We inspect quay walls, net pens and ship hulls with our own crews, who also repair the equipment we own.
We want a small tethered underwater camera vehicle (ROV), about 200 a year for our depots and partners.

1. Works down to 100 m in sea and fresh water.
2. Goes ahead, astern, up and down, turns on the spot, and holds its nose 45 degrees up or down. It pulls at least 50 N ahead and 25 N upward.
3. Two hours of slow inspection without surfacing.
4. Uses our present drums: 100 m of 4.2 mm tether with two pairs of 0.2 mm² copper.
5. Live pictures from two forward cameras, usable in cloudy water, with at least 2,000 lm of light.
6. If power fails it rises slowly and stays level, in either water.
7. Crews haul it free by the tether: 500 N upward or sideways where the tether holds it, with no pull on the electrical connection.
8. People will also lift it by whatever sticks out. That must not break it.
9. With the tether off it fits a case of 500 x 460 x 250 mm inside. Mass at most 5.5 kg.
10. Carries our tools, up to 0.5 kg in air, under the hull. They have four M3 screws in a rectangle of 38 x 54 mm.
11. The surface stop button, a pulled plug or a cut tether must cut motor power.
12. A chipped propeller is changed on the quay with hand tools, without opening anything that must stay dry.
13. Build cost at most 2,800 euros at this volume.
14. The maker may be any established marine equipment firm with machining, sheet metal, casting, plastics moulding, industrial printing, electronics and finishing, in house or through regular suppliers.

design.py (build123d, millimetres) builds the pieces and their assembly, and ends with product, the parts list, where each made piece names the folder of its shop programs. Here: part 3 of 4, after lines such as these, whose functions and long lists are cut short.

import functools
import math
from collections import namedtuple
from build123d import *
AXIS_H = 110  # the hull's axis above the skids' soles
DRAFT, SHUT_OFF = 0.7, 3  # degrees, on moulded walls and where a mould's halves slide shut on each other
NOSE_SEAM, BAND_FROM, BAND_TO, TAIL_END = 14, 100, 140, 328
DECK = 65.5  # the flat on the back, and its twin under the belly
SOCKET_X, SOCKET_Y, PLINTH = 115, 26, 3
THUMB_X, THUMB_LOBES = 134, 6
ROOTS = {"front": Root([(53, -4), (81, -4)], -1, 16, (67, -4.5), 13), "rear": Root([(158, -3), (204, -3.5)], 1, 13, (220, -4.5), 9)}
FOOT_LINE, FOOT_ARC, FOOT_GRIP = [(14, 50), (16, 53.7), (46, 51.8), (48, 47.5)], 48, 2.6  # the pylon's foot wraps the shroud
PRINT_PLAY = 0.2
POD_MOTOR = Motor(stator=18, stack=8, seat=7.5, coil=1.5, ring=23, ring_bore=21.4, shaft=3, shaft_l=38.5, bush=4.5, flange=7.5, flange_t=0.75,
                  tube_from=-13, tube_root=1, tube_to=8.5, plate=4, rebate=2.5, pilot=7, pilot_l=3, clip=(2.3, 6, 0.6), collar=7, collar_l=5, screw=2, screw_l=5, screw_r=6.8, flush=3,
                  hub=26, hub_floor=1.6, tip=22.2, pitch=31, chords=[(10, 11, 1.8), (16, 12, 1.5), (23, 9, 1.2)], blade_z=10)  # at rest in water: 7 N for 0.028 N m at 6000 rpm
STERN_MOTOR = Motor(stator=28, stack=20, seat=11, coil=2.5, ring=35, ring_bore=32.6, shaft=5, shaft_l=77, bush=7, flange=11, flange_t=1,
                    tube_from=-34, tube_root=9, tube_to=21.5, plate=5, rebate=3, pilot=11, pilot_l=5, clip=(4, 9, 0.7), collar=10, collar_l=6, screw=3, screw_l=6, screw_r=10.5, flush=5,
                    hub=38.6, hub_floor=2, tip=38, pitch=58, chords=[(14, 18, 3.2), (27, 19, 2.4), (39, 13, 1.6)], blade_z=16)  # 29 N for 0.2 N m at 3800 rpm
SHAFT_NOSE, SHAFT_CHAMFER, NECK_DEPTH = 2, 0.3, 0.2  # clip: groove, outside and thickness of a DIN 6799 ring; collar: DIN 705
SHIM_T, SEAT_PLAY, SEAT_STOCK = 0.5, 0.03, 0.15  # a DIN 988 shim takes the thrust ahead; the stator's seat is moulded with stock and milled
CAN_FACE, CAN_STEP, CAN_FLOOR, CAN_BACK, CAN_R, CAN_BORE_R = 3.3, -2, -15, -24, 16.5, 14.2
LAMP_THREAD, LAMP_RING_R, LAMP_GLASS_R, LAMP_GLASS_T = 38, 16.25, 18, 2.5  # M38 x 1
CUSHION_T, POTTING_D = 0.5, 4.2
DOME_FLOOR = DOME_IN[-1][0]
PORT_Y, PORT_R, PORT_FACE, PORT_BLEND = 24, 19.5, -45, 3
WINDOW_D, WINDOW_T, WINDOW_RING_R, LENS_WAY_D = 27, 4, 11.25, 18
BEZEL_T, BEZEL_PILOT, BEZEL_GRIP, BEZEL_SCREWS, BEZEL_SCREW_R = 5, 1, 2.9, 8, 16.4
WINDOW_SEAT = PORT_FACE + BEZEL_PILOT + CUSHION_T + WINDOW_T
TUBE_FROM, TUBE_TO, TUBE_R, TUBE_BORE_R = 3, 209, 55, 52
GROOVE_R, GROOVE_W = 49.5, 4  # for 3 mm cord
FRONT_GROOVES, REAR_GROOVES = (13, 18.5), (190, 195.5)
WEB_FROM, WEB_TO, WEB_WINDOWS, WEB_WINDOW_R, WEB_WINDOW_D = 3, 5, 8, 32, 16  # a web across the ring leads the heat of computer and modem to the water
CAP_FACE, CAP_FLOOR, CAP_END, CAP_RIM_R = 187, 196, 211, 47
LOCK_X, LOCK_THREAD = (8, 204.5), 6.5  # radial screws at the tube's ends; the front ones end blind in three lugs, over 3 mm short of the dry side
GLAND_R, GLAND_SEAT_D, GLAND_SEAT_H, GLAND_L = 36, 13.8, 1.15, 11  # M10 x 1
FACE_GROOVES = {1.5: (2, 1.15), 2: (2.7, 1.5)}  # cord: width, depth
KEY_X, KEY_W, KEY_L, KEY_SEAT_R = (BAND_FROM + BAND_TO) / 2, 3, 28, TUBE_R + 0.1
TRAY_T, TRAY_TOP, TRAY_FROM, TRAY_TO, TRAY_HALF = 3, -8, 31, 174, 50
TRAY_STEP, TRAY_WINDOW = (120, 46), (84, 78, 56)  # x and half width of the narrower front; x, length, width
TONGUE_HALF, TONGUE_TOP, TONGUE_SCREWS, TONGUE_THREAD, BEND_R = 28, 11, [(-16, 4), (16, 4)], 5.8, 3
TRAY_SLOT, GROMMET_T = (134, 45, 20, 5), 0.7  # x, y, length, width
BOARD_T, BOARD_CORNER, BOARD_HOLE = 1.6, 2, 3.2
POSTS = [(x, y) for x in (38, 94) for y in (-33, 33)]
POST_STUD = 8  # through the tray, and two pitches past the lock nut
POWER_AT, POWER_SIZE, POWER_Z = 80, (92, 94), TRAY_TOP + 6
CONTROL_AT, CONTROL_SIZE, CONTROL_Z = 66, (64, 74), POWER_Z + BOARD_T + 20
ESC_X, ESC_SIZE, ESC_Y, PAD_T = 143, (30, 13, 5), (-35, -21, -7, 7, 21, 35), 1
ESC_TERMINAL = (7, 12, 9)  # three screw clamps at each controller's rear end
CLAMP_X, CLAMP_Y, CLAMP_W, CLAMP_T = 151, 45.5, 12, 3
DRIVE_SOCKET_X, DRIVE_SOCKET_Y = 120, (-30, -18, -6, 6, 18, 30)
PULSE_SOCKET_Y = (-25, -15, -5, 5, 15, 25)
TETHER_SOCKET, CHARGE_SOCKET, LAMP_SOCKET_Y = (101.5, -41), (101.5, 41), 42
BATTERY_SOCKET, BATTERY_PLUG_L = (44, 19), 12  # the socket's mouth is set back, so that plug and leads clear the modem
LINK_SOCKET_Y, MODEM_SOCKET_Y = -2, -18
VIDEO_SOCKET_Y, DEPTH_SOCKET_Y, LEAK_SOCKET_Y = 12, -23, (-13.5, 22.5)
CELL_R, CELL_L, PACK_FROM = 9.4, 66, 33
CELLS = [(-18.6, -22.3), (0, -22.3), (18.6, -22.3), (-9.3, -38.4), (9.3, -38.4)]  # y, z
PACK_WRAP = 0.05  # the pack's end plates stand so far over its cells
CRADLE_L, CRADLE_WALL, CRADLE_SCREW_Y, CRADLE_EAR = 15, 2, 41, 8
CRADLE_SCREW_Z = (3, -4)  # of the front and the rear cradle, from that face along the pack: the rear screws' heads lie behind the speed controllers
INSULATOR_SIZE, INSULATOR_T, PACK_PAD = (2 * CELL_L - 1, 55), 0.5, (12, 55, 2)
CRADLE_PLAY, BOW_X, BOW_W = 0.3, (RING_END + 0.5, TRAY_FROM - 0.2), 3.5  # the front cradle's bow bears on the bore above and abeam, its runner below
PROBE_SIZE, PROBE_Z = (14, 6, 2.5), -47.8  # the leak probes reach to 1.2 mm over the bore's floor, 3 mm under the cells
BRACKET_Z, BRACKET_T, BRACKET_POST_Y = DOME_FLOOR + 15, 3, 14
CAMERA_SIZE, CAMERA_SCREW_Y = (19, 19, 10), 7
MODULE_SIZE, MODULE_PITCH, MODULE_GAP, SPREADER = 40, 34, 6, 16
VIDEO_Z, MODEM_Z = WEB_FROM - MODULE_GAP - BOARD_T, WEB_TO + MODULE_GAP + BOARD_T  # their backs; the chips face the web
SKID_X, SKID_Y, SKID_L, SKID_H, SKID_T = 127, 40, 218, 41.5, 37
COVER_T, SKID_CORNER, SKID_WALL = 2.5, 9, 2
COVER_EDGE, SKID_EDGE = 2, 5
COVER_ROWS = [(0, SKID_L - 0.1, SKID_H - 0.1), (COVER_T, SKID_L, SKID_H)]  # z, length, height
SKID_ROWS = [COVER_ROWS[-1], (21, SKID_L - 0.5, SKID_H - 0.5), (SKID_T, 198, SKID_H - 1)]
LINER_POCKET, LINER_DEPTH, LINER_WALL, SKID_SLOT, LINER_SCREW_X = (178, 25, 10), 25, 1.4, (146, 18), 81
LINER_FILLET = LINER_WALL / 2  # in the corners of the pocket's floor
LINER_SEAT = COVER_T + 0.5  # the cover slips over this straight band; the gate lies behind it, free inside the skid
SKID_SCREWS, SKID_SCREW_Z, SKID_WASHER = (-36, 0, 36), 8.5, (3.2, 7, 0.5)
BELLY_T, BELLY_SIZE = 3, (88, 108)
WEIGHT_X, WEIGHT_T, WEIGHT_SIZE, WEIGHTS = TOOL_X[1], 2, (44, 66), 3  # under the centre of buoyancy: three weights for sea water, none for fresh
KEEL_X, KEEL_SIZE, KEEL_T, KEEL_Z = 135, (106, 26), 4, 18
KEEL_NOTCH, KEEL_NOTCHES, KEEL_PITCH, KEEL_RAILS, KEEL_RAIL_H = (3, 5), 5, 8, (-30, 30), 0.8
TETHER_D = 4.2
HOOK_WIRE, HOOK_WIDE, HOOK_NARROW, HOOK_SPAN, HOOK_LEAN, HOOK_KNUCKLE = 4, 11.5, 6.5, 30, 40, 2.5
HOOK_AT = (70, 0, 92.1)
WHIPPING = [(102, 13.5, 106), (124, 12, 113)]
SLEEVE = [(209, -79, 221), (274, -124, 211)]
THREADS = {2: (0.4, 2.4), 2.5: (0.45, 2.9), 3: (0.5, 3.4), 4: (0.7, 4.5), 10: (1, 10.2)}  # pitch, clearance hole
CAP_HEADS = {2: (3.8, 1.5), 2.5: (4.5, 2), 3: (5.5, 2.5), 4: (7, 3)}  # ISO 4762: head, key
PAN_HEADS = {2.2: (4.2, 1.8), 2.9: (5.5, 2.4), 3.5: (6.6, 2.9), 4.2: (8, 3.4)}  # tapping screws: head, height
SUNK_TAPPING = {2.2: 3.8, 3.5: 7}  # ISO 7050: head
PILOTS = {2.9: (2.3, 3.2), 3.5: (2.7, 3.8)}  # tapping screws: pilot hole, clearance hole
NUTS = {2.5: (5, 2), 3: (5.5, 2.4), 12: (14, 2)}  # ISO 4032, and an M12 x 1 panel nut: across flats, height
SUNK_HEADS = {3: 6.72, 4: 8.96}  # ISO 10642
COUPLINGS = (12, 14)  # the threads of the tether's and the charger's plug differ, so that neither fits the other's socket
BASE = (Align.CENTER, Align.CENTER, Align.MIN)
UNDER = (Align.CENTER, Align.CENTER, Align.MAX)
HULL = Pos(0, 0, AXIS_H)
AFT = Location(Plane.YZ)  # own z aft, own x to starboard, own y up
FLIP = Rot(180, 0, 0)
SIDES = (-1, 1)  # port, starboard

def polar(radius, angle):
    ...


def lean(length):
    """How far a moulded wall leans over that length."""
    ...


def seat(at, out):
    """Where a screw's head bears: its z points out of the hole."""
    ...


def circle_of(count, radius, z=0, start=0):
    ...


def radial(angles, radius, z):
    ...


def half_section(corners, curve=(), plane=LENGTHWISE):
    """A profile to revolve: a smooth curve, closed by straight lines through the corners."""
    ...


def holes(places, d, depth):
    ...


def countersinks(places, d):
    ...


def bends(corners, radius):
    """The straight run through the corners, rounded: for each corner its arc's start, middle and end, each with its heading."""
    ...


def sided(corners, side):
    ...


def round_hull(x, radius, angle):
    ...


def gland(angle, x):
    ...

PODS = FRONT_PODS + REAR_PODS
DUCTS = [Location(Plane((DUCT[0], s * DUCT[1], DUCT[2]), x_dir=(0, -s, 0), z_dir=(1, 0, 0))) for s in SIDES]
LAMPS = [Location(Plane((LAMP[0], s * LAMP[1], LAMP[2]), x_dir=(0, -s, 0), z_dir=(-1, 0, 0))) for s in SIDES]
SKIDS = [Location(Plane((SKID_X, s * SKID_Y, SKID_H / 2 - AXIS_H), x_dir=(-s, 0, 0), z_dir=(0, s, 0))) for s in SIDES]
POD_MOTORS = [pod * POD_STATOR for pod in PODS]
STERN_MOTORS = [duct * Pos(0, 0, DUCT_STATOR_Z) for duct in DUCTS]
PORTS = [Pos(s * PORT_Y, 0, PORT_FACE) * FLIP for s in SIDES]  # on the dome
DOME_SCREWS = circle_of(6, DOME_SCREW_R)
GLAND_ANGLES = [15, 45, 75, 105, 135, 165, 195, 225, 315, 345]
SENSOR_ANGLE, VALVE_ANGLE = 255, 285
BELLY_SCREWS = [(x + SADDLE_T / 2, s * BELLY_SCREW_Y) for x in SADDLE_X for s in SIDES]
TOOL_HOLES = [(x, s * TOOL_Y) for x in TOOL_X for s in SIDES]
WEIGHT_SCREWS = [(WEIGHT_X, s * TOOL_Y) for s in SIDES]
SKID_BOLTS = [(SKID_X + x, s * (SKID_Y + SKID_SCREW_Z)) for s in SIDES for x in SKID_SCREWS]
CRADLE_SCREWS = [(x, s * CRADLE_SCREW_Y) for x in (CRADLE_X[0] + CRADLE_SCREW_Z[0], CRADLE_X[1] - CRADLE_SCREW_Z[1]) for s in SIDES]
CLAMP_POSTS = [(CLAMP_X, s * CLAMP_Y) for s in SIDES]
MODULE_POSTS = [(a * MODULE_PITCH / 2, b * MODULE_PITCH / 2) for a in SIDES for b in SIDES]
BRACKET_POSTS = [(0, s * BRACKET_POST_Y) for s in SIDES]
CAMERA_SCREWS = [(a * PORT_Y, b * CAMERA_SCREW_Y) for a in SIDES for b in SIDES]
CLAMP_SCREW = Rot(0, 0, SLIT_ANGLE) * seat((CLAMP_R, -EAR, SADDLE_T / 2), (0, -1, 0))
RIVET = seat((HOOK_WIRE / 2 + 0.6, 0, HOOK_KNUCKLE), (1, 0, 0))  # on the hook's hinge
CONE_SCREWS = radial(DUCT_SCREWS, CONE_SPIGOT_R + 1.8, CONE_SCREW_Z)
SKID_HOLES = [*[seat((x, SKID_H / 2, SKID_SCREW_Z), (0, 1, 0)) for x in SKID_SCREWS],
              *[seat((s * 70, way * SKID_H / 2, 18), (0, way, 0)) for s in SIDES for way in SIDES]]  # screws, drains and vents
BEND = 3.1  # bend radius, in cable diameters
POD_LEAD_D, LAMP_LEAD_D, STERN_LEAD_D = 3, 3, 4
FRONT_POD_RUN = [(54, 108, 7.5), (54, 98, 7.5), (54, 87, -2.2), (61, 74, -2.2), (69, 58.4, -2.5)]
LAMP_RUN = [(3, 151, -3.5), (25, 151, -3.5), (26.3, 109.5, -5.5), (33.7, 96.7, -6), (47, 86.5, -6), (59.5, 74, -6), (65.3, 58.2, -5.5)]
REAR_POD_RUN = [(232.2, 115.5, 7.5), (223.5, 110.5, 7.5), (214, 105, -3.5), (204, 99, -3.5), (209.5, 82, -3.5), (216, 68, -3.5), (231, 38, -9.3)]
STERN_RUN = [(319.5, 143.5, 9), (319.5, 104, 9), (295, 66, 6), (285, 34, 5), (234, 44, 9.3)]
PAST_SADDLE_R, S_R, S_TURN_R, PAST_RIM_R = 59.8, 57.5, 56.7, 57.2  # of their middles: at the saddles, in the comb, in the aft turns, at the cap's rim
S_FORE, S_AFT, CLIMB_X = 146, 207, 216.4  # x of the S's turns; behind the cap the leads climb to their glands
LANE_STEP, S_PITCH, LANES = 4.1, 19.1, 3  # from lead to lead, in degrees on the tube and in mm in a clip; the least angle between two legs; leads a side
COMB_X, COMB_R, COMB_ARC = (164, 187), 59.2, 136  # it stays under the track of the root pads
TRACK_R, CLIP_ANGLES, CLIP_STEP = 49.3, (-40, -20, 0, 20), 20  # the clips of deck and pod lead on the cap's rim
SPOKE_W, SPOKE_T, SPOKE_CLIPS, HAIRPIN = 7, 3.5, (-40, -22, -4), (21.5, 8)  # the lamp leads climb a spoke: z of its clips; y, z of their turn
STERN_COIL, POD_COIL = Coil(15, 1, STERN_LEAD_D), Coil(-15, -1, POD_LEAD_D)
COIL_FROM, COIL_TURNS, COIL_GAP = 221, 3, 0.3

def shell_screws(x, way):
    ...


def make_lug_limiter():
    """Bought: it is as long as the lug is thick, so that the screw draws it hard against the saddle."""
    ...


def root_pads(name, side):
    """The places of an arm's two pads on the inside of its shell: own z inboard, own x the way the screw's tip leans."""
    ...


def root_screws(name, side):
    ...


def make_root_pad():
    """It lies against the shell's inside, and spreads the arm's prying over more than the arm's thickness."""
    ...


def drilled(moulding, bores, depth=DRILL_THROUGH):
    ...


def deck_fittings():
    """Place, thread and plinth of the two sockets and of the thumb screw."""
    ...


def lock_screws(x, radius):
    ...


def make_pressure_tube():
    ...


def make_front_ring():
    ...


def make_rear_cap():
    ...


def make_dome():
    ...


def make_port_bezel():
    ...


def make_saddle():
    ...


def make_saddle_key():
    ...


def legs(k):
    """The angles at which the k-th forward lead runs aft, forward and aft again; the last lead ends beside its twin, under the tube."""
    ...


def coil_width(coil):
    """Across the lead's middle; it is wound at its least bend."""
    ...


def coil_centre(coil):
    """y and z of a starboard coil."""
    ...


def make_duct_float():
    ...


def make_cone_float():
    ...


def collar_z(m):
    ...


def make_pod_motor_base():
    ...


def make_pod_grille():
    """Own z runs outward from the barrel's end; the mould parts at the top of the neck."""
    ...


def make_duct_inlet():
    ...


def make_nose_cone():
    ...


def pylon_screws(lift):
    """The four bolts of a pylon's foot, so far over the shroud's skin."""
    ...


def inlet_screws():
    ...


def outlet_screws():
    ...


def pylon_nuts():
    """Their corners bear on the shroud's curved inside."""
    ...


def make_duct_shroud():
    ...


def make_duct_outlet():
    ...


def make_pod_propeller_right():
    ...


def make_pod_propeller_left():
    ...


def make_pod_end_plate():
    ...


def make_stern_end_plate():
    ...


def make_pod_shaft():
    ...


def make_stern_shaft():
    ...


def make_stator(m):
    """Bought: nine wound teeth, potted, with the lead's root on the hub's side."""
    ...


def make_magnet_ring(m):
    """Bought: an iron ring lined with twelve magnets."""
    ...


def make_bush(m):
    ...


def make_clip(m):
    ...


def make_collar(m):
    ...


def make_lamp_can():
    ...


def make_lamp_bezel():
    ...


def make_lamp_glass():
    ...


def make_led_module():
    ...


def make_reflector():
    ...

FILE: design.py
# ======== Electronics

def tray_outline(length):
    """The tray seen from above, with its tongue out to x = length."""
    (x, y, slot_l, slot_w), (step, narrow) = TRAY_SLOT, TRAY_STEP
    with BuildSketch() as flat:
        with Locations((TRAY_TO, 0)):
            RectangleRounded(TRAY_TO - step, 2 * TRAY_HALF, 3, align=(Align.MAX, Align.CENTER))
        with Locations((TRAY_FROM, 0)):
            RectangleRounded(TRAY_TO - TRAY_FROM - 5, 2 * narrow, 3, align=(Align.MIN, Align.CENTER))
            Rectangle(length - TRAY_FROM, 2 * TONGUE_HALF, align=(Align.MIN, Align.CENTER))
        with Locations((TRAY_WINDOW[0], 0)):
            RectangleRounded(*TRAY_WINDOW[1:], 8, mode=Mode.SUBTRACT)
        with Locations((x, y), (x, -y)):
            SlotOverall(slot_l, slot_w, mode=Mode.SUBTRACT)  # for the lamp leads
    return flat.sketch


def make_tray():
    """Carries battery and boards, and leads the speed controllers' heat into the rear cap."""
    knee = (CAP_FACE - TRAY_T - BEND_R, TRAY_TOP + BEND_R)
    with BuildPart() as tray:
        extrude(Plane.XY.offset(TRAY_TOP - TRAY_T) * tray_outline(knee[0]), TRAY_T, dir=(0, 0, 1))
        with BuildSketch(Plane.XZ):
            with Locations(knee):
                Circle(BEND_R + TRAY_T)
                Circle(BEND_R, mode=Mode.SUBTRACT)
                Rectangle(10, 10, align=(Align.MIN, Align.MAX), mode=Mode.INTERSECT)
            with Locations((CAP_FACE, knee[1])):
                Rectangle(TRAY_T, TONGUE_TOP - knee[1], align=(Align.MAX, Align.MIN))
        extrude(amount=TONGUE_HALF, both=True)
        holes([Pos(x, y, TRAY_TOP) for x, y in POSTS + CLAMP_POSTS + CRADLE_SCREWS], THREADS[3][1], TRAY_T)
        holes([seat((CAP_FACE, y, z), (1, 0, 0)) for y, z in TONGUE_SCREWS], THREADS[3][1], TRAY_T)
    return tray.part


def make_slot_grommet():
    """Bought: it lines a slot of the tray."""
    length, width = TRAY_SLOT[2:]
    with BuildPart() as grommet:
        for top, thick, more in ((GROMMET_T, GROMMET_T, 2 * GROMMET_T), (0, TRAY_T, 0), (-TRAY_T, GROMMET_T, 2 * GROMMET_T)):
            with BuildSketch(Plane.XY.offset(top)):
                SlotOverall(length + more, width + more)
                SlotOverall(length - 2 * GROMMET_T, width - 2 * GROMMET_T, mode=Mode.SUBTRACT)
            extrude(amount=-thick)
    return grommet.part


def flat_plate(size, corner, thick, bores):
    with BuildPart() as plate:
        with BuildSketch():
            RectangleRounded(*size, corner)
            for d, centres in bores:
                with Locations(*centres):
                    Circle(d / 2, mode=Mode.SUBTRACT)
        extrude(amount=thick)
    return plate.part


def about(centre, points):
    return [(x - centre, y) for x, y in points]


def make_clamp_bar():
    return flat_plate((CLAMP_W, 2 * CLAMP_Y + 8), 3, CLAMP_T, [(THREADS[3][1], about(CLAMP_X, CLAMP_POSTS))])

def make_power_board():
    return flat_plate(POWER_SIZE, BOARD_CORNER, BOARD_T, [(BOARD_HOLE, about(POWER_AT, POSTS))])


def make_control_board():
    return flat_plate(CONTROL_SIZE, BOARD_CORNER, BOARD_T, [(BOARD_HOLE, about(CONTROL_AT, POSTS))])


def make_camera_bracket():
    with BuildPart() as bracket:
        with BuildSketch():
            RectangleRounded(2 * PORT_Y + 18, 23, 4)
            RectangleRounded(12, 2 * BRACKET_POST_Y + 10, 4)
            with Locations(*[(s * PORT_Y, 0) for s in SIDES]):
                SlotOverall(11, 6, mode=Mode.SUBTRACT)  # for the cameras' leads
            for d, centres in ((THREADS[2][1], CAMERA_SCREWS), (THREADS[3][1], BRACKET_POSTS), (14, [(0, 0)])):
                with Locations(*centres):
                    Circle(d / 2, mode=Mode.SUBTRACT)
        extrude(amount=BRACKET_T)
    return bracket.part


def pack_section(more):
    with BuildSketch() as section:
        Polygon(CELLS[0], CELLS[3], CELLS[4], CELLS[2], align=None)
        offset(amount=CELL_R + more)
    return section.sketch


def pack_cradle(screw_z):
    """Own z runs along the pack from its end; the two ears hang on screws through the tray. The pack lies on the floor, and has its play at the sides."""
    under, shoulder = TRAY_TOP - TRAY_T, CELLS[0][1] + PRINT_PLAY - PACK_WRAP
    ear_from, ear_to = screw_z - 5, max(screw_z, 0) + 5
    with BuildPart() as cradle:
        with BuildSketch(Plane.XY.offset(-CRADLE_WALL)):
            with Locations((0, PRINT_PLAY - PACK_WRAP)):
                add(pack_section(PRINT_PLAY + CRADLE_WALL))
            with Locations((0, under)):
                Rectangle(2 * (CELLS[2][0] + CELL_R + PRINT_PLAY + CRADLE_WALL), under - shoulder, align=(Align.CENTER, Align.MAX))
                Rectangle(100, 10, align=(Align.CENTER, Align.MIN), mode=Mode.SUBTRACT)
        extrude(amount=CRADLE_WALL + CRADLE_L)
        with BuildSketch(Plane.YZ):  # a runner for the tube's floor; its ramps ride over the steps of the bore
            sole, top = CRADLE_PLAY + 0.1 - TUBE_BORE_R, CELLS[3][1] - CELL_R - CRADLE_WALL
            Polygon((top, -CRADLE_WALL), (top, CRADLE_L), (sole, CRADLE_L - 5), (sole, 5 - CRADLE_WALL), align=None)
        extrude(amount=4, both=True)
        with Locations(*[(s * (CRADLE_SCREW_Y - 5), under, ear_from) for s in SIDES]):
            Box(18, CRADLE_EAR, ear_to - ear_from, align=(Align.CENTER, Align.MAX, Align.MIN))
        with BuildSketch():
            with Locations((0, PRINT_PLAY - PACK_WRAP)):
                add(pack_section(PRINT_PLAY))
            with Locations((0, shoulder)):
                Rectangle(2 * (CELLS[2][0] + CELL_R + PRINT_PLAY), 12, align=(Align.CENTER, Align.MIN))
        extrude(amount=CRADLE_L, mode=Mode.SUBTRACT)
        with Locations((0, under - 5, 0)):
            Box(46, 12, 3 * CRADLE_WALL, align=(Align.CENTER, Align.MAX, Align.CENTER), mode=Mode.SUBTRACT)  # window for the pack's lead
        holes([seat((s * CRADLE_SCREW_Y, under, screw_z), (0, 1, 0)) for s in SIDES], PILOTS[2.9][0], CRADLE_EAR)
    return cradle.part


def make_battery_cradle():
    return pack_cradle(CRADLE_SCREW_Z[1])


def make_front_cradle():
    """A battery cradle with a bow, which holds the chassis' free end in the bore; its bevels ride over the bore's steps."""
    (front, back), rim, foot = (x - PACK_FROM for x in BOW_X), TUBE_BORE_R - CRADLE_PLAY, TRAY_TOP - TRAY_T - CRADLE_EAR
    with BuildPart() as bow:
        revolve(half_section([(front, rim - BOW_W), (front, rim - 1.6), (front + 1.8, rim), (back - 1, rim), (back, rim - 1), (back, rim - BOW_W)]), Axis.Z)
        split(bisect_by=Plane.ZX.offset(foot))
        with Locations(*[(s * CRADLE_SCREW_Y, foot, front) for s in SIDES]):
            Box(10, CRADLE_EAR, 1 - CRADLE_WALL - front, align=(Align.CENTER, Align.MIN, Align.MIN))
    with BuildPart() as cradle:
        add([pack_cradle(CRADLE_SCREW_Z[0]), bow.part])
        holes([seat((y, TRAY_TOP - TRAY_T, x - PACK_FROM), (0, 1, 0)) for x, y in POSTS[:2]], 7.2, POST_STUD - TRAY_T + 0.6)  # clears the front posts' nuts
    return cradle.part


def make_battery():
    """Bought: nine 18650 cells in two bundles; the protection board lies in the tenth place."""
    with BuildPart() as pack:
        for k, cells in enumerate((CELLS, CELLS[:1] + CELLS[2:])):
            with Locations(*[(y, z, k * CELL_L + 0.5) for y, z in cells]):
                Cylinder(CELL_R, CELL_L - 1, align=BASE)
        for z, thick in ((0, 0.6), (CELL_L - 0.6, 1.2), (2 * CELL_L - 0.6, 0.6)):
            extrude(Pos(0, 0, z) * pack_section(PACK_WRAP), thick, dir=(0, 0, 1))
        with Locations((*CELLS[1], CELL_L)):
            Box(16, 6, CELL_L, align=BASE)
    return pack.part


def make_battery_insulator():
    """Flame-retardant PC film; it also covers the edges of the tray's window."""
    return flat_plate(INSULATOR_SIZE, 2, INSULATOR_T, [])


def make_pack_pad():
    """Bought: at its free thickness."""
    with BuildPart() as pad:
        Box(*PACK_PAD, align=UNDER)
    return pad.part


def make_speed_controller():
    with BuildPart() as esc:
        Box(*ESC_SIZE, align=BASE)
        fillet(esc.edges().filter_by(Axis.X), 1)
        with Locations((ESC_SIZE[0] / 2, 0, 0)):
            Box(*ESC_TERMINAL, align=(Align.MIN, Align.CENTER, Align.MIN))
    return esc.part


def thermal_pad(length, width):
    with BuildPart() as pad:
        Box(length, width, PAD_T + 0.2, align=BASE)
    return pad.part


def make_module(chips):
    """Bought: a square board with a heat spreader on its main chip, and its sockets (x, y, length, width, height)."""
    with BuildPart() as module:
        add(flat_plate((MODULE_SIZE, MODULE_SIZE), 2, BOARD_T, [(2.7, MODULE_POSTS)]))
        for x, y, *size in [(0, 0, SPREADER, SPREADER, MODULE_GAP - PAD_T), *chips]:
            with Locations((x, y, BOARD_T)):
                Box(*size, align=BASE)
    return module.part


def make_camera():
    with BuildPart() as camera:
        Box(*CAMERA_SIZE, align=UNDER)
        fillet(camera.edges().filter_by(Axis.Z), 2)
        reach = BRACKET_Z - WINDOW_SEAT - 1
        revolve(half_section([(-CAMERA_SIZE[2], 0), (-CAMERA_SIZE[2], 6), (5 - reach, 6), (5 - reach, 7), (-reach, 7), (-reach, 5), (1 - reach, 4), (1 - reach, 0)]), Axis.Z)
        holes([Pos(0, s * CAMERA_SCREW_Y) for s in SIDES], 2, 5)
    return camera.part


def make_leak_probe():
    with BuildPart() as probe:
        Box(*PROBE_SIZE, align=UNDER)
    return probe.part


def make_cap_fitting(head, bore):
    """Bought: an M10 x 1 penetrator, valve or sensor with a flange, a hexagon of 12 and a round head."""
    with BuildPart() as fitting:
        with BuildSketch():
            RegularPolygon(6, 6, major_radius=False, rotation=30)
        extrude(amount=6)
        Cylinder(8, 1.5, align=BASE)
        Cylinder(5, head, align=BASE)
        Cylinder(5, CAP_FLOOR - CAP_FACE, align=UNDER)
        if bore:
            Cylinder(bore / 2, 4 * GLAND_L, mode=Mode.SUBTRACT)
    return fitting.part


# ======== Skids

def skid_body(rows, inset=0, face=-1, edge=SKID_EDGE):
    """Through rounded rectangles, with the edges of one end face rounded; with an inset, the room inside, which stays open at the first row."""
    with BuildPart() as body:
        for z, length, height in rows:
            with BuildSketch(Plane.XY.offset(z - inset * (z - COVER_T) / (SKID_T - COVER_T))):
                RectangleRounded(length - 2 * inset, height - 2 * inset, SKID_CORNER - inset - (SKID_H - height) / 2)
        loft(ruled=True)
        fillet(body.faces().sort_by(Axis.Z)[face].edges(), edge - inset)
    return body.part


def liner_body(more):
    """The liner's pocket and slot, grown by more."""
    length, height, corner = LINER_POCKET
    with BuildPart() as body:
        with BuildSketch():
            RectangleRounded(length + 2 * more, height + 2 * more, corner + more)
        extrude(amount=LINER_DEPTH + min(more, LINER_WALL), taper=DRAFT)
        with BuildSketch():
            RectangleRounded(SKID_SLOT[0] + 2 * (more + lean(SKID_T)), SKID_SLOT[1] + 2 * (more + lean(SKID_T)), 1.5 + more)
        extrude(amount=SKID_T, taper=DRAFT)
    return body.part


def keel_place():
    """In a skid: the middle of the keel bar's bed, whose rails slope with the mould's draft."""
    return Pos(0, SKID_WALL - SKID_H / 2 + lean(KEEL_Z - COVER_T) + KEEL_RAIL_H, KEEL_Z) * Rot(-90 - DRAFT, 0, 0)


def skid_moulding():
    floor, foot = SKID_T - SKID_WALL, LINER_DEPTH + LINER_WALL
    with BuildPart() as skid:
        add(skid_body(SKID_ROWS))
        add(skid_body(SKID_ROWS, SKID_WALL), mode=Mode.SUBTRACT)
        with Locations(*[(s * LINER_SCREW_X, 0, foot) for s in SIDES]):
            Cone(3, 3 + lean(floor - foot + 1), floor - foot + 1, align=BASE)
            Cylinder(2.3 / 2, floor - foot + 0.4, align=BASE, mode=Mode.SUBTRACT)
        with BuildPart(mode=Mode.PRIVATE) as ribs:
            for places, start, rise in ((KEEL_RAILS, KEEL_Z - KEEL_SIZE[1] / 2, 0), ((0,), KEEL_Z + KEEL_SIZE[1] / 2 - KEEL_NOTCH[1] + 0.3, KEEL_T - 0.5)):  # rails and stop
                with BuildSketch(Plane.XY.offset(start)):
                    with Locations(*[(x, keel_place().position.Y + lean(start - KEEL_Z) + rise) for x in places]):
                        Rectangle(1.2 if rise == 0 else KEEL_NOTCH[0] - 1, 10, align=(Align.CENTER, Align.MAX))
                extrude(amount=SKID_T - start, taper=-DRAFT)
            add(skid_body(SKID_ROWS, SKID_WALL / 2), mode=Mode.INTERSECT)
        add(ribs.part)
        add(liner_body(LINER_WALL + 0.1), mode=Mode.SUBTRACT)
    return skid.part


def make_skid_shell():
    return drilled(skid_moulding(), [(place, THREADS[3][1]) for place in SKID_HOLES])


def make_skid_cover():
    """Shuts the shell's inner side; a lip locates it."""
    with BuildPart() as cover:
        add(skid_body(COVER_ROWS, face=0, edge=COVER_EDGE))
        with BuildSketch(Plane.XY.offset(COVER_T)):
            for inset, mode in ((SKID_WALL + 0.1, Mode.ADD), (SKID_WALL + 1.3, Mode.SUBTRACT)):
                RectangleRounded(SKID_L - 2 * inset, SKID_H - 2 * inset, SKID_CORNER - inset, mode=mode)
        extrude(amount=2, taper=3)
        add(liner_body(LINER_WALL + 0.1), mode=Mode.SUBTRACT)
    return cover.part


def make_skid_liner():
    with BuildPart() as liner:
        add(liner_body(LINER_WALL))
        add(liner_body(0), mode=Mode.SUBTRACT)
        floor, back = liner.faces().filter_by(Plane.XY).sort_by(Axis.Z)[1:3]
        fillet(floor.outer_wire().edges() + back.inner_wires()[0].edges(), LINER_FILLET)
        floor, back = liner.faces().filter_by(Plane.XY).sort_by(Axis.Z)[1:3]
        fillet(back.outer_wire().edges() + floor.inner_wires()[0].edges(), LINER_FILLET + LINER_WALL)
        with BuildSketch():
            RectangleRounded(*LINER_POCKET)
            offset(amount=LINER_WALL - lean(LINER_SEAT))
        extrude(amount=SKID_T, mode=Mode.INTERSECT)
        holes([Pos(s * LINER_SCREW_X, 0, LINER_DEPTH + LINER_WALL) for s in SIDES], 3.2, LINER_WALL)
    return liner.part


def belly_blank():
    return flat_plate(BELLY_SIZE, 5, BELLY_T, [(THREADS[4][1], about(SKID_X, BELLY_SCREWS)), (THREADS[3][1], about(SKID_X, SKID_BOLTS)), (3, about(SKID_X, TOOL_HOLES))])


def make_belly_plate():
    with BuildPart() as plate:
        add(belly_blank())
        countersinks([Pos(x, y) * FLIP for x, y in about(SKID_X, BELLY_SCREWS)], SUNK_HEADS[4])
    return plate.part


def make_trim_weight():
    return flat_plate(WEIGHT_SIZE, 4, WEIGHT_T, [(THREADS[3][1], about(WEIGHT_X, WEIGHT_SCREWS))])


def make_keel_bar():
    """Own y runs inboard."""
    with BuildPart() as bar:
        with BuildSketch():
            RectangleRounded(*KEEL_SIZE, 3)
            with Locations((0, -KEEL_SIZE[1] / 2)), GridLocations(KEEL_PITCH, 0, KEEL_NOTCHES, 1):
                Rectangle(KEEL_NOTCH[0], 2 * KEEL_NOTCH[1], mode=Mode.SUBTRACT)
        extrude(amount=KEEL_T)
    return bar.part


# ======== Tether fittings, all bought

def deck_socket(coupling):
    """M12 x 1 in the deck, and a fine thread of that size for the plug."""
    with BuildPart() as socket:
        revolve(half_section([(-5, 1.6), (-5, 6), (0, 6), (0, 9), (3, 9), (3, coupling / 2), (13, coupling / 2), (13, coupling / 2 - 2), (4, coupling / 2 - 2), (4, 1.6)]), Axis.Z)
    return socket.part


def make_tether_plug():
    with BuildPart() as plug:
        revolve(half_section([(0, 6), (0, 8.3), (12, 8.3), (12, 7.6), (26, 7.6), (29, 5), (37, 4), (37, 3), (14, 3), (14, 0), (1.5, 0), (1.5, 3.9), (10, 3.9), (10, 6)]), Axis.Z)
    return plug.part


def make_socket_cap():
    with BuildPart() as cap:
        revolve(half_section([(0, COUPLINGS[1] / 2), (0, 9.5), (27.5, 9.5), (28.5, 8.5), (28.5, 0), (24, 0), (24, COUPLINGS[1] / 2)]), Axis.Z)
    return cap.part


def make_thumb_screw():
    with BuildPart() as screw:
        revolve(half_section([(-6, 0), (-6, 1.5), (0, 1.5), (0, 3), (12, 3), (12, 6), (15, 6), (16, 5), (16, 0)]), Axis.Z)
        holes(circle_of(THUMB_LOBES, 6.5, 16), 3.6, 4)
    return screw.part


def hook_line():
    """The pear shape of the snap hook, without its gate; own y runs from the wide end's centre to the narrow end's."""
    flare = math.degrees(math.asin((HOOK_WIDE - HOOK_NARROW) / HOOK_SPAN))
    with BuildLine() as ring:
        narrow = CenterArc((0, HOOK_SPAN), HOOK_NARROW, flare, 180 - 2 * flare)
        wide = CenterArc((0, 0), HOOK_WIDE, 180 - flare, 180 + 2 * flare)
        Line(narrow @ 1, wide @ 0)
    return ring.wire(), wide @ 1, narrow @ 0


def hook_hinge():
    """The gate's hinge: own z along the gate, own x across the hook's plane. The gate swings into the wide end, and opens 12 mm."""
    _, mouth, root = hook_line()
    return Plane(root, x_dir=(0, 0, 1), z_dir=mouth - root), (mouth - root).length


def make_snap_hook():
    hinge, _ = hook_hinge()
    with BuildPart() as hook:
        with BuildSketch(hinge):
            Circle(HOOK_WIRE / 2)
        sweep(path=hook_line()[0])
        with Locations(hinge):
            Box(1.6, 3.4, 5, align=BASE)
        holes([Location(hinge) * RIVET], 1.55, 6)
    return hook.part


def make_hook_gate():
    hinge, length = hook_hinge()
    with BuildPart() as gate:
        with Locations(hinge.offset(HOOK_KNUCKLE)):
            Cylinder(HOOK_WIRE / 2 + 0.6, length - HOOK_KNUCKLE, align=BASE)
            Sphere(HOOK_KNUCKLE - 0.05)
            Box(1.7, 8, 6.4, mode=Mode.SUBTRACT)
        holes([Location(hinge) * RIVET], 1.45, 6)
    return gate.part


def pin(d, length):
    with BuildPart() as rod:
        Cylinder(d / 2, length, align=UNDER)
    return rod.part


# ======== Standard parts

@functools.cache
def cap_screw(d, length):
    head, key = CAP_HEADS[d]
    with BuildPart() as screw:
        revolve(half_section([(-length, 0), (-length, 0.38 * d), (0.12 * d - length, d / 2), (0, d / 2), (0, head / 2), (0.9 * d, head / 2), (d, 0.46 * head), (d, 0)]), Axis.Z)
        with BuildSketch(Plane.XY.offset(d)):
            RegularPolygon(key / 2, 6, major_radius=False)
        extrude(amount=-0.55 * d, mode=Mode.SUBTRACT)
    return screw.part


@functools.cache
def tapping_screw(d, length):
    head, height = PAN_HEADS[d]
    with BuildPart() as screw:
        revolve(half_section([(-length, 0), (-length, 0.1 * d), (0.8 * d - length, d / 2), (0, d / 2), (0, head / 2), (0.58 * height, head / 2), (height, head / 3), (height, 0)]), Axis.Z)
        with Locations((0, 0, height)), PolarLocations(0, 2, angular_range=180):
            Box(head / 2, head / 8, height / 2, align=UNDER, mode=Mode.SUBTRACT)
    return screw.part


@functools.cache
def sunk_tapping_screw(d, length):
    head = SUNK_TAPPING[d]
    with BuildPart() as screw:
        revolve(half_section([(-length, 0), (-length, 0.1 * d), (0.8 * d - length, d / 2), ((d - head) / 2, d / 2), (0, head / 2), (0, 0)]), Axis.Z)
        with PolarLocations(0, 2, angular_range=180):
            Box(head / 2, head / 8, head / 4, align=UNDER, mode=Mode.SUBTRACT)
    return screw.part


@functools.cache
def sunk_screw(d, length):
    head = SUNK_HEADS[d]
    with BuildPart() as screw:
        revolve(half_section([(-length, 0), (-length, 0.4 * d), (0.1 * d - length, d / 2), ((d - head) / 2, d / 2), (0, head / 2), (0, 0)]), Axis.Z)
        with BuildSketch():
            RegularPolygon((d + 1) / 4, 6, major_radius=False)
        extrude(amount=-0.43 * d, mode=Mode.SUBTRACT)
    return screw.part


def make_set_screw(m):
    radius, length = m.screw / 2, m.screw + 1
    with BuildPart() as screw:
        revolve(half_section([(-length, 0), (-length, 0.75 * radius), (0.25 * radius - length, radius), (0, radius), (0, 0)]), Axis.Z)
        with BuildSketch():
            RegularPolygon(radius / 2, 6, major_radius=False)
        extrude(amount=-1.2, mode=Mode.SUBTRACT)
    return screw.part


@functools.cache
def standoff(d, length, stud=6):
    with BuildPart() as post:
        with BuildSketch():
            RegularPolygon(d / 2 + 1.25, 6, major_radius=False)
        extrude(amount=length)
        Cylinder(d / 2, stud, align=UNDER)
        holes([Pos(0, 0, length)], d, standoff_depth(length))
    return post.part


def standoff_depth(length):
    return min(length - 1, 7)


def nut(d):
    flats, height = NUTS[d]
    with BuildPart() as body:
        with BuildSketch():
            RegularPolygon(flats / 2, 6, major_radius=False)
            Circle(d / 2, mode=Mode.SUBTRACT)
        extrude(amount=height)
    return body.part


def lock_nut():
    """ISO 10511 M3."""
    with BuildPart() as body:
        add(nut(3))
        add(washer(3, 5.2, 4))
    return body.part


def washer(bore, outside, thick):
    with BuildPart() as ring:
        Cylinder(outside / 2, thick, align=BASE)
        Cylinder(bore / 2, thick, align=BASE, mode=Mode.SUBTRACT)
    return ring.part


def o_ring(bore, cord):
    with BuildPart() as ring:
        Torus((bore + cord) / 2, cord / 2)
    return ring.part


# ======== Cables

def cable(d, finish, spots):
    return {"d": d, "finish": finish, "through": [["frame", [p.X, p.Y, p.Z + AXIS_H], list(way)] for p, way in spots]}


def laid(corners, d):
    """The spots and headings of a lead that is laid straight from corner to corner, and bent round each."""
    points = [Vector(c) for c in corners]
    first, last = (points[0], (points[1] - points[0]).normalized()), (points[-1], (points[-1] - points[-2]).normalized())
    return [first, *[spot for arc in bends(corners, BEND * d) for spot in arc], last]


def wrapped(corners, d):
    """The same round the tube, as if that were unrolled: the corners are x, radius and angle."""
    flat = laid([(x, radius, S_TURN_R * math.radians(angle)) for x, radius, angle in corners], d)
    return [tuple(v.rotate(Axis.X, math.degrees(p.Z / S_TURN_R)) for v in (Vector(p.X, p.Y, 0), way)) for p, way in flat]


def lead(d, finish, corners):
    return cable(d, finish, laid(corners, d))


def afloat(d, finish, through):
    """A cable that floats in a free curve through the points."""
    points = [Vector(p) for p in through]
    ways = [(b - a).normalized() for a, b in zip(points, points[1:])]
    return cable(d, finish, [(p, (a + b).normalized()) for p, a, b in zip(points, ways[:1] + ways, ways + ways[-1:])])


def along(ends, part):
    return Vector(ends[0]) * (1 - part) + Vector(ends[1]) * part


def forward_lead(k, run, inside, side):
    """The k-th forward lead: along its run to the rear saddle, three times through the comb, and over the cap's rim to where inside begins."""
    (lane, middle, last), (front, back), d = legs(k), COMB_X, POD_LEAD_D
    aft, fore = S_AFT - k * LANE_STEP, S_FORE + (LANES - 1 - k) * LANE_STEP
    to_comb = [*run, round_hull(BAND_TO + 1, PAST_SADDLE_R, lane), round_hull(front - 3, S_R, lane), round_hull(front, S_R, lane)]
    loop = [(front, S_R, lane), (back + 1, S_R, lane), (aft, S_TURN_R, lane), (aft, S_TURN_R, middle),
            (back + 1, S_R, middle), (fore, S_R, middle), (fore, S_R, last), (back, S_R, last)]
    from_comb = [round_hull(back, S_R, last), round_hull(back + 3, S_R, last), round_hull(CLIMB_X, PAST_RIM_R, last), *inside]
    spots = [*laid(to_comb, d), *wrapped(loop, d)[1:-1], *laid(from_comb, d)]
    return cable(d, "black rubber", [tuple(Vector(v.X, side * v.Y, v.Z) for v in spot) for spot in spots])


def track(way, start, end, to_gland):
    """Behind the cap, through the inner or outer groove of the clips from angle to angle, and into a gland."""
    radius = (TRACK_R + way * LANE_STEP / 2) / math.cos(math.radians(CLIP_STEP / 2))
    return [*[round_hull(CLIMB_X, radius, angle) for angle in range(start, end + 1, CLIP_STEP)], gland(to_gland, CLIMB_X)]


def coiled(coil):
    """A tail lead's coil from its aft end to its gland, as the corners of a square that its bends round off."""
    (y, z), half, pitch = coil_centre(coil), coil_width(coil) / 2, coil.d + COIL_GAP
    square = [(y + a * half, z + b * coil.way * half) for a, b in ((1, -1), (1, 1), (-1, 1), (-1, -1))]
    return [(COIL_FROM + n * pitch / 4, *square[n % 4]) for n in reversed(range(4 * COIL_TURNS))]


def wiring():
    """Each outside lead passes its gland bare, and its cores are clamped in terminals."""
    esc_top, clamp_x, clamp_z = TRAY_TOP + PAD_T + ESC_SIZE[2], ESC_X + ESC_SIZE[0] / 2 + ESC_TERMINAL[0], TRAY_TOP + PAD_T + ESC_TERMINAL[2] - 3
    power_top, control_top = POWER_Z + BOARD_T, CONTROL_Z + BOARD_T
    front, power_end, control_end = POWER_AT - POWER_SIZE[0] / 2, POWER_AT + POWER_SIZE[0] / 2, CONTROL_AT + CONTROL_SIZE[0] / 2
    low, high = power_top + 2, control_top + 2  # the mouths of the boards' sockets
    to_lane = lambda run, k: [*run, round_hull(run[-1][0], 58.2, legs(k)[0]), round_hull(BAND_FROM - 2, PAST_SADDLE_R, legs(k)[0])]
    to_clamp = lambda angle, k, start, end: [gland(angle, start), (end, ESC_Y[k], clamp_z), (clamp_x, ESC_Y[k], clamp_z)]
    stern = [*STERN_RUN, *coiled(STERN_COIL), *to_clamp(STERN_COIL.gland, 5, 181, 171)]
    rear_pod = [*REAR_POD_RUN, *coiled(POD_COIL), *to_clamp(POD_COIL.gland, 4, 178, 172)]
    front_pod = [*track(-1, -70, 30, 45), *to_clamp(45, 3, 177, 175)]
    lamp = [(CLIMB_X, LANE_STEP / 2, HAIRPIN[1]), (CLIMB_X, *HAIRPIN), gland(-45, CLIMB_X), gland(-45, 181), (168, 43.5, -21.5), (144, TRAY_SLOT[1], -21), (134, TRAY_SLOT[1], low + 1),
            (power_end, LAMP_SOCKET_Y, low + 1)]
    deck = [(SOCKET_X, SOCKET_Y, DECK + PLINTH + 3), (SOCKET_X, SOCKET_Y, 55.5), *[round_hull(SOCKET_X + 3, 60, angle) for angle in (44, 22, 0, legs(0)[0])]]
    leads = []
    for side, (x, y) in zip(SIDES, (TETHER_SOCKET, CHARGE_SOCKET)):
        to_board = [gland(75, 170), (150, abs(y), 22), (x, abs(y), 22), (x, abs(y), power_top + 10)]
        leads += [lead(STERN_LEAD_D, "black rubber", sided(stern, side)), lead(POD_LEAD_D, "black rubber", sided(rear_pod, side)),
                  forward_lead(0, deck, [*track(1, -50, 50, 75), *to_board], side), forward_lead(1, to_lane(FRONT_POD_RUN, 1), front_pod, side),
                  forward_lead(2, to_lane(LAMP_RUN, 2), lamp, side)]
    for y, drive_y, pulse_y in zip(ESC_Y, DRIVE_SOCKET_Y, PULSE_SOCKET_Y):
        for finish, pin_x, esc_x, z in (("red plastic", DRIVE_SOCKET_X - 2.5, 140, 31), ("black plastic", DRIVE_SOCKET_X + 2.5, 136.5, 27.5)):
            leads.append(lead(2.2, finish, [(esc_x, y, esc_top), (esc_x, y, z), (pin_x, drive_y, z), (pin_x, drive_y, power_top + 10)]))
        leads.append(lead(1.5, "white plastic", [(143, y, esc_top), (143, y, 34.5), (104, pulse_y, 35), (104, pulse_y, high), (control_end, pulse_y, high)]))
    (mouth, middle), pole_z = BATTERY_SOCKET, power_top + 4
    for finish, y in (("black plastic", middle - 3.6), ("red plastic", middle + 3.6)):
        plug_end = mouth - BATTERY_PLUG_L
        leads.append(afloat(7, "#e8c21a plastic", [(plug_end, y, pole_z), (mouth, y, pole_z)]))  # one pole of the battery's XT60 plug
        leads.append(lead(4, finish, [(PACK_FROM, y - 5, -23), (plug_end - 12.5, y - 5, -23), (plug_end - 12.5, y, pole_z), (plug_end, y, pole_z)]))
    video, modem = VIDEO_Z + BOARD_T + 2, MODEM_Z - BOARD_T - 2
    edge, way = MODULE_SIZE / 2, WEB_WINDOW_R - 2  # the leads that pass the web use its windows
    probe_x, probe_z = (PACK_FROM - CRADLE_WALL - PROBE_SIZE[2], CAP_FACE - PROBE_SIZE[2]), PROBE_Z + 1.5
    return leads + [
        lead(2.5, "grey plastic", [(front, LINK_SOCKET_Y, low), (24, LINK_SOCKET_Y, low), (24, LINK_SOCKET_Y, high), (front, LINK_SOCKET_Y, high)]),
        # The nose's two leads loop over the control board, so that the nose stands off 80 mm
        lead(2.5, "grey plastic", [(front, MODEM_SOCKET_Y, low), (25, MODEM_SOCKET_Y, low), (25, MODEM_SOCKET_Y, 36), (70, -17, 36), (70, -33, 30), (modem, -31, 22), (modem, -31, 0), (modem, -edge, 0)]),
        lead(2.5, "grey plastic", [(video, 8, edge), (video, 9, way), (14, 9, way), (28, -5, 39), (70, -5, 39), (70, VIDEO_SOCKET_Y, 39), (22, VIDEO_SOCKET_Y, 39), (22, VIDEO_SOCKET_Y, high),
                                   (front, VIDEO_SOCKET_Y, high)]),
        lead(1.6, "blue plastic", [(video, 8, -edge), (video, 9, -way), (modem, 9, -way), (modem, 8, -edge)]),
        *[lead(2, "black plastic", sided([(BRACKET_Z, PORT_Y + 3, 0), (video, PORT_Y + 3, 0), (video, edge, 0)], side)) for side in SIDES],
        lead(2, "white plastic", [gland(SENSOR_ANGLE, CAP_FACE), gland(SENSOR_ANGLE, 180), (171, -29, -33), (22, -29, -33), (22, DEPTH_SOCKET_Y, high), (front, DEPTH_SOCKET_Y, high)]),
        lead(1.5, "blue plastic", [(probe_x[0], -3, probe_z), (23, -3, probe_z), (23, -10, -25), (24, LEAK_SOCKET_Y[0], high), (front, LEAK_SOCKET_Y[0], high)]),
        lead(1.5, "blue plastic", [(probe_x[1], 3, probe_z), (178, 3, probe_z), (171, 30, -33), (22, 31, -33), (22, 30, 8), (22, LEAK_SOCKET_Y[1], high), (front, LEAK_SOCKET_Y[1], high)]),
        afloat(6, "black rubber", [(SOCKET_X, -SOCKET_Y, 86), (SOCKET_X, -SOCKET_Y, 110), (SOCKET_X, -SOCKET_Y, 132), (122, -27, 164), (143, -37, 196), (174, -56, 217), (201, -73.5, 222.2), SLEEVE[0], along(SLEEVE, 0.5), SLEEVE[1]]),
        afloat(10.5, "black rubber", [along(SLEEVE, 0.08), along(SLEEVE, 0.72)]),  # the potted splice of lead and tether
        afloat(9.6, "black rubber", WHIPPING),  # the taped throat of the tether's bight
        afloat(TETHER_D, "#e3e840 rubber", [along(SLEEVE, 0.95), SLEEVE[1], (278, -127, 210), (287, -132, 195), (275, -119, 175), (245, -89, 156), (204, -52, 142), (171, -23, 131), (146, -3, 121),
                                       (131, 9, 115.2), (124, 9.7, 113), (102, 11.2, 106), (90, 10, 101.5), (70, 7.6, 94.3), (56, 20, 92.5), (69, 34, 97), (85, 26, 101), (96, 17, 104.1),
                                       (102, 15.8, 106), (124, 14.3, 113), (132, 13.4, 115.5), (156, 1, 122), (186, -20, 140), (215, -37, 183), (237, -51, 236), (262, -70, 302)]),
    ]


# ======== Assembly

def names(piece, *numbers):
    return [f"{piece}-{n}" for n in numbers]


def every(piece, count):
    return names(piece, *range(1, count + 1))


def put(copies, way, travel=30):
    return {"put": copies if isinstance(copies, list) else [copies], "from": list(way), "travel": travel}


def group(name, *steps):
    return {"group": name, "steps": list(steps)}


def first(copy):
    return {"put": [copy]}


def up_of(place):
    return Plane(place).z_dir


def each_along(copies, places, travel=20):
    return [put(copy, up_of(place), travel) for copy, place in zip(copies, places)]


def thread(male, d, pitch, start, end):
    return {"male": male, "d": d, "pitch": pitch, "from": list(start), "to": list(end)}


def made(folder, material, finish, **more):
    return {"folder": folder, "material": material, "finish": finish, **more}


def bought(name, material, finish, grams, **more):
    return {"bought": name, "material": material, "finish": finish, "grams": grams, **more}


def a4(name):
    return {"bought": name, "material": "stainless steel 316", "finish": "stainless steel"}


def nbr(name):
    return {"bought": name, "material": "rubber NBR", "finish": "black rubber"}


def post(d, length, stud=6):
    pitch = THREADS[d][0]
    threads = [thread(True, d, pitch, (0, 0, 0), (0, 0, -stud)), thread(False, d, pitch, (0, 0, length), (0, 0, length - standoff_depth(length)))]
    return bought(f"male-female hexagon standoff M{d} x {length} + {stud}, aluminium", AL, "aluminium", round(0.007 * d * d * length + 0.1, 1), threads=threads)


def sunk_tapper(d, length, pitch):
    head = SUNK_TAPPING[d]
    return bought(f"countersunk tapping screw ISO 7050 ST{d} x {length}, A4", STEEL, "stainless steel", round(0.0055 * d * d * length, 2),
                  threads=[thread(True, d, -pitch, (0, 0, (d - head) / 2), (0, 0, -length))])


def socket(name, coupling):
    return bought(name, STEEL, "stainless steel", coupling + 1, threads=[thread(True, 12, 1, (0, 0, 0), (0, 0, -5)), thread(True, coupling, 1, (0, 0, 3), (0, 0, 13))])


def cap_fitting(name, grams):
    return bought(name, "aluminium 6061-T6", "red anodised aluminium", grams, threads=[thread(True, 10, 1, (0, 0, -1.5), (0, 0, CAP_FACE - CAP_FLOOR))])


Thruster = namedtuple("Thruster", "joint kind number propeller base place motor")
THRUSTERS = [
    Thruster("front port pod", "Pod", 1, "Pod propeller right-1", "Pod motor base-1", POD_MOTORS[0], POD_MOTOR),
    Thruster("front starboard pod", "Pod", 2, "Pod propeller left-1", "Pod motor base-2", POD_MOTORS[1], POD_MOTOR),
    Thruster("rear port pod", "Pod", 3, "Pod propeller left-2", "Pod motor base-3", POD_MOTORS[2], POD_MOTOR),
    Thruster("rear starboard pod", "Pod", 4, "Pod propeller right-2", "Pod motor base-4", POD_MOTORS[3], POD_MOTOR),
    Thruster("port stern duct", "Stern", 1, "Stern propeller right-1", "Duct inlet-1", STERN_MOTORS[0], STERN_MOTOR),
    Thruster("starboard stern duct", "Stern", 2, "Stern propeller left-1", "Duct inlet-2", STERN_MOTORS[1], STERN_MOTOR),
]
RATINGS = {"Pod": (0.03, 0.05, 6000), "Stern": (0.2, 0.3, 3800)}  # N m rated and peak, rpm; they hold under water, which cools the windings


def of(t, piece):
    return f"{t.kind} {piece}-{t.number}"


def pair_of(t, piece):
    return names(f"{t.kind} {piece}", 2 * t.number - 1, 2 * t.number)


def bush_places(m):
    return [Pos(0, 0, m.tube_from) * FLIP, Pos(0, 0, m.tube_to)]

def set_screw_place(m):
    return radial([90], m.shaft / 2 - NECK_DEPTH + m.screw + 1, collar_z(m) - m.collar_l / 2)[0]


def thruster_group(t, *more):
    """Base, bushes and stator; then the rotor with its propeller, which the collar locks in."""
    out, (inner, outer) = up_of(t.place), pair_of(t, "bush")
    rotor = group(f"{t.joint} rotor", first(of(t, "end plate")), put(of(t, "shaft"), -out, 30), put(of(t, "clip"), -Plane(t.place).x_dir, 10), put(of(t, "shim"), -out, 70),
                  put(of(t, "magnet ring"), -out, 90), put(t.propeller, out, 40), put(pair_of(t, "propeller screw"), out, 15))
    return group(t.joint, first(t.base), put(inner, -out, 15), put(of(t, "stator"), out, 45), put(outer, out, 15), rotor, put(f"@{t.joint} rotor", out, 90),
                 put(of(t, "collar"), -out, 15), put(of(t, "collar screw"), up_of(t.place * set_screw_place(t.motor)), 6), *more)


def pod_steps(t):
    k = t.number
    return [thruster_group(t), put(f"@{t.joint}", UP, 45), put(f"Pod grille-{k}", UP), put(names("Pod top screw", 3 * k - 2, 3 * k - 1, 3 * k), UP),
            put(f"Pod grille-{k + 4}", DOWN), put(names("Pod bottom screw", 3 * k - 2, 3 * k - 1, 3 * k), DOWN)]


def arm_steps(name, k, *steps):
    """An arm is built up aside, set into its shell by its pegs, and screwed through the shell's mouth."""
    side, pair = SIDES[k - 1], (2 * k - 1, 2 * k)
    pads = names("Root pad", *[n + 4 * list(ROOTS).index(name) for n in pair])
    return [group(f"{name} {k}", *steps), put(f"@{name} {k}", (0, side, 0), 40), *each_along(pads, root_pads(name, side), 10),
            *each_along(names(f"{name.title()} root screw", *pair), root_screws(name, side))]


def front_steps(k):
    return arm_steps("front", k, first(f"{SIDE_NAMES[k - 1]} front arm-1"), *pod_steps(THRUSTERS[k - 1]), *lamp_steps(k))


def rear_steps(k):
    return arm_steps("rear", k, first(f"{SIDE_NAMES[k - 1]} rear arm-1"), *pod_steps(THRUSTERS[k + 1]))


def duct_steps(k):
    t, duct, outboard = THRUSTERS[k + 3], DUCTS[k - 1], (0, SIDES[k - 1], 0)
    screws = lambda piece, places: each_along(names(piece, *range(len(places) * (k - 1) + 1, len(places) * k + 1)), [duct * p for p in places], 12)
    pylon = group(f"pylon {k}", first(f"{SIDE_NAMES[k - 1]} pylon-1"), put(f"Duct shroud-{k}", outboard), *screws("Pylon screw", pylon_screws(FOOT_GRIP)), *screws("Pylon nut", pylon_nuts()),
                  thruster_group(t, put(f"Duct float-{k}", BACK, 60)), put(f"@{t.joint}", FORE, 70), *screws("Inlet screw", inlet_screws()),
                  group(f"outlet {k}", first(f"Duct outlet-{k}"), put(f"Cone float-{k}", FORE, 40)), put(f"@outlet {k}", BACK, 40),
                  *screws("Outlet screw", outlet_screws()), put(f"Nose cone-{k}", FORE), *screws("Cone screw", CONE_SCREWS))
    return [pylon, put(f"@pylon {k}", outboard, 40), put(f"Spar screw-{k}", DOWN)]


def lamp_steps(k):
    lamp = group(f"lamp {k}", first(f"Lamp can-{k}"), {"put": [f"Lamp potting-{k}"], "in_place": "poured"}, put(f"LED module-{k}", FORE), put(names("LED screw", 2 * k - 1, 2 * k), FORE),
                 *[put(f"{piece}-{k}", FORE) for piece in ("Reflector", "Lamp seal", "Lamp glass", "Lamp cushion", "Lamp bezel")])
    return [lamp, put(f"@lamp {k}", FORE, 40), put(f"Lamp screw-{k}", BACK, 25)]


def skid_steps(k):
    inboard, bolts = (0, -SIDES[k - 1], 0), (3 * k - 2, 3 * k - 1, 3 * k)
    return [put(f"Skid shell-{k}", DOWN), put(names("Skid washer", *bolts), UP), put(names("Skid screw", *bolts), UP),
            {"put": names("Skid nut", *bolts), "path": [[0, 0, -5], [0, 15 * inboard[1], 0], [0, 0, -45]]},
            {"put": [f"Keel bar-{k}"], "path": [[0, 32 * inboard[1], 0.4], [0, 0, -45]]},
            {"put": [f"Skid liner-{k}"], "path": [[0, 39 * inboard[1], 0], [0, 0, -45]]}, {"put": [f"Skid cover-{k}"], "path": [[0, 5 * inboard[1], 0], [0, 0, -45]]},
            put(names("Liner screw", 2 * k - 1, 2 * k), inboard, 45)]


SIDE_NAMES = ("Port", "Starboard")
UP, DOWN, FORE, BACK = (0, 0, 1), (0, 0, -1), (-1, 0, 0), (1, 0, 0)
AL, SHEET, SHELL, STEEL = "aluminium 6061-T6", "aluminium 5052-H32", "PC-ABS", "stainless steel 316"
WHITE, PAINTED = "#f2f3ef plastic", "#f2f3ef paint"

if __name__ == "__main__":
    nose = HULL * AFT
    pods, ducts, lamps, skids = ([HULL * p for p in places] for places in (PODS, DUCTS, LAMPS, SKIDS))
    small, large = ([HULL * p for p in places] for places in (POD_MOTORS, STERN_MOTORS))
    ports, saddles = [nose * p for p in PORTS], [nose * Pos(0, 0, BAND_FROM), nose * Pos(0, 0, BAND_TO) * Rot(0, 180, 0)]
    *sockets, thumb = [HULL * place for place, _, _ in deck_fittings()]
    locks = [nose * p * Pos(0, 0, -0.05) for x in LOCK_X for p in lock_screws(x, TUBE_R)]
    lugs = [HULL * p for p in shell_screws(BAND_FROM, -1) + shell_screws(BAND_TO, 1)]
    fittings = {a: nose * Pos(*polar(GLAND_R, a), CAP_FLOOR) for a in [*GLAND_ANGLES, SENSOR_ANGLE, VALVE_ANGLE]}
    keels = [p * Pos(-s * (KEEL_X - SKID_X), 0, 0) * keel_place() for p, s in zip(skids, SIDES)]
    belly, pack_roof = -DECK - BELLY_T, TRAY_TOP - TRAY_T - INSULATOR_T
    hook = HULL * Pos(*HOOK_AT) * AFT * Rot(0, 0, -HOOK_LEAN)

    grille, pod_base, inlet, shroud, outlet, cone = make_pod_grille(), make_pod_motor_base(), make_duct_inlet(), make_duct_shroud(), make_duct_outlet(), make_nose_cone()
    saddle, bezel, weight, keel, duct_float, root_pad = make_saddle(), make_port_bezel(), make_trim_weight(), make_keel_bar(), make_duct_float(), make_root_pad()
    skid, cover, liner, skid_washer = make_skid_shell(), make_skid_cover(), make_skid_liner(), washer(*SKID_WASHER)
    can, lamp_bezel, lamp_glass, led, reflector = make_lamp_can(), make_lamp_bezel(), make_lamp_glass(), make_led_module(), make_reflector()
    pod_right, pod_left, pod_plate, stern_plate = make_pod_propeller_right(), make_pod_propeller_left(), make_pod_end_plate(), make_stern_end_plate()
    (pod_stator, stern_stator), (pod_ring, stern_ring), (pod_bush, stern_bush), (pod_clip, stern_clip), (pod_collar, stern_collar), (pod_grub, stern_grub) = (
        (make(POD_MOTOR), make(STERN_MOTOR)) for make in (make_stator, make_magnet_ring, make_bush, make_clip, make_collar, make_set_screw))
    pod_shaft, stern_shaft, grommet, potting = make_pod_shaft(), make_stern_shaft(), make_slot_grommet(), washer(LAMP_LEAD_D, POTTING_D, CAN_FLOOR - CAN_BACK)
    camera, esc, probe, chip_pad, penetrator = make_camera(), make_speed_controller(), make_leak_probe(), thermal_pad(SPREADER, SPREADER), make_cap_fitting(GLAND_L, STERN_LEAD_D + 0.2)
    pod_shim, stern_shim = (washer(m.shaft + 0.05, 2 * m.shaft, SHIM_T) for m in (POD_MOTOR, STERN_MOTOR))
    window, lock, flush, module_nut, nylon_nut, panel_nut = pin(WINDOW_D, WINDOW_T), sunk_screw(3, 8), sunk_tapping_screw(2.2, 9.5), nut(2.5), lock_nut(), nut(12)
    tube_seal, gland_seal, window_seal, lamp_seal = o_ring(99, 3), o_ring(10, 1.5), o_ring(21, 1.5), o_ring(31, 1.5)
    limiter, pack_pad, cone_float = make_lug_limiter(), make_pack_pad(), make_cone_float()
    window_cushion, lamp_cushion = washer(23.4, WINDOW_D, CUSHION_T), washer(33.6, 2 * LAMP_GLASS_R, CUSHION_T)

    assembly = Compound(children=[
        nose * make_pressure_tube(),  # Pressure tube-1
        nose * make_front_ring(),  # Front ring-1
        nose * make_rear_cap(),  # Rear cap-1
        *[nose * Pos(0, 0, x + GROOVE_W / 2) * tube_seal for x in FRONT_GROOVES + REAR_GROOVES],  # Tube seal
        *[p * lock for p in locks],  # Lock screw
        *[p * saddle for p in saddles],  # Saddle
        *[p * CLAMP_SCREW * cap_screw(3, 25) for p in saddles],  # Saddle screw
        HULL * Pos(KEY_X, 0, -KEY_SEAT_R) * make_saddle_key(),  # Saddle key-1
        *[fittings[a] * penetrator for a in GLAND_ANGLES],  # Penetrator
        fittings[SENSOR_ANGLE] * make_cap_fitting(8, 0),  # Depth sensor-1
        fittings[VALVE_ANGLE] * make_cap_fitting(13, 0),  # Relief valve-1
        *[p * Pos(0, 0, -GLAND_SEAT_H / 2) * gland_seal for p in fittings.values()],  # Penetrator seal
        nose * make_dome(),  # Dome-1
        nose * Pos(0, 0, FACE_GROOVES[2][1] / 2) * o_ring(98, 2),  # Dome seal-1
        *[nose * p * Pos(0, 0, WEB_TO) * cap_screw(3, 12) for p in DOME_SCREWS],  # Dome screw
        *[p * Pos(0, 0, PORT_FACE - WINDOW_SEAT - FACE_GROOVES[1.5][1] / 2) * window_seal for p in ports],  # Window seal
        *[p * Pos(0, 0, PORT_FACE - WINDOW_SEAT + WINDOW_T) * window for p in ports],  # Window
        *[p * Pos(0, 0, -BEZEL_PILOT - CUSHION_T) * window_cushion for p in ports],  # Window cushion
        *[p * bezel for p in ports],  # Port bezel
        *[p * q * cap_screw(2, 8) for p in ports for q in circle_of(BEZEL_SCREWS, BEZEL_SCREW_R, BEZEL_GRIP, 22.5)],  # Bezel screw
        *[nose * Pos(*p, DOME_FLOOR) * standoff(3, 15) for p in BRACKET_POSTS],  # Bracket post
        nose * Pos(0, 0, BRACKET_Z) * make_camera_bracket(),  # Camera bracket-1
        *[nose * Pos(*p, BRACKET_Z + BRACKET_T) * cap_screw(3, 8) for p in BRACKET_POSTS],  # Bracket screw
        *[nose * Pos(s * PORT_Y, 0, BRACKET_Z) * camera for s in SIDES],  # Camera
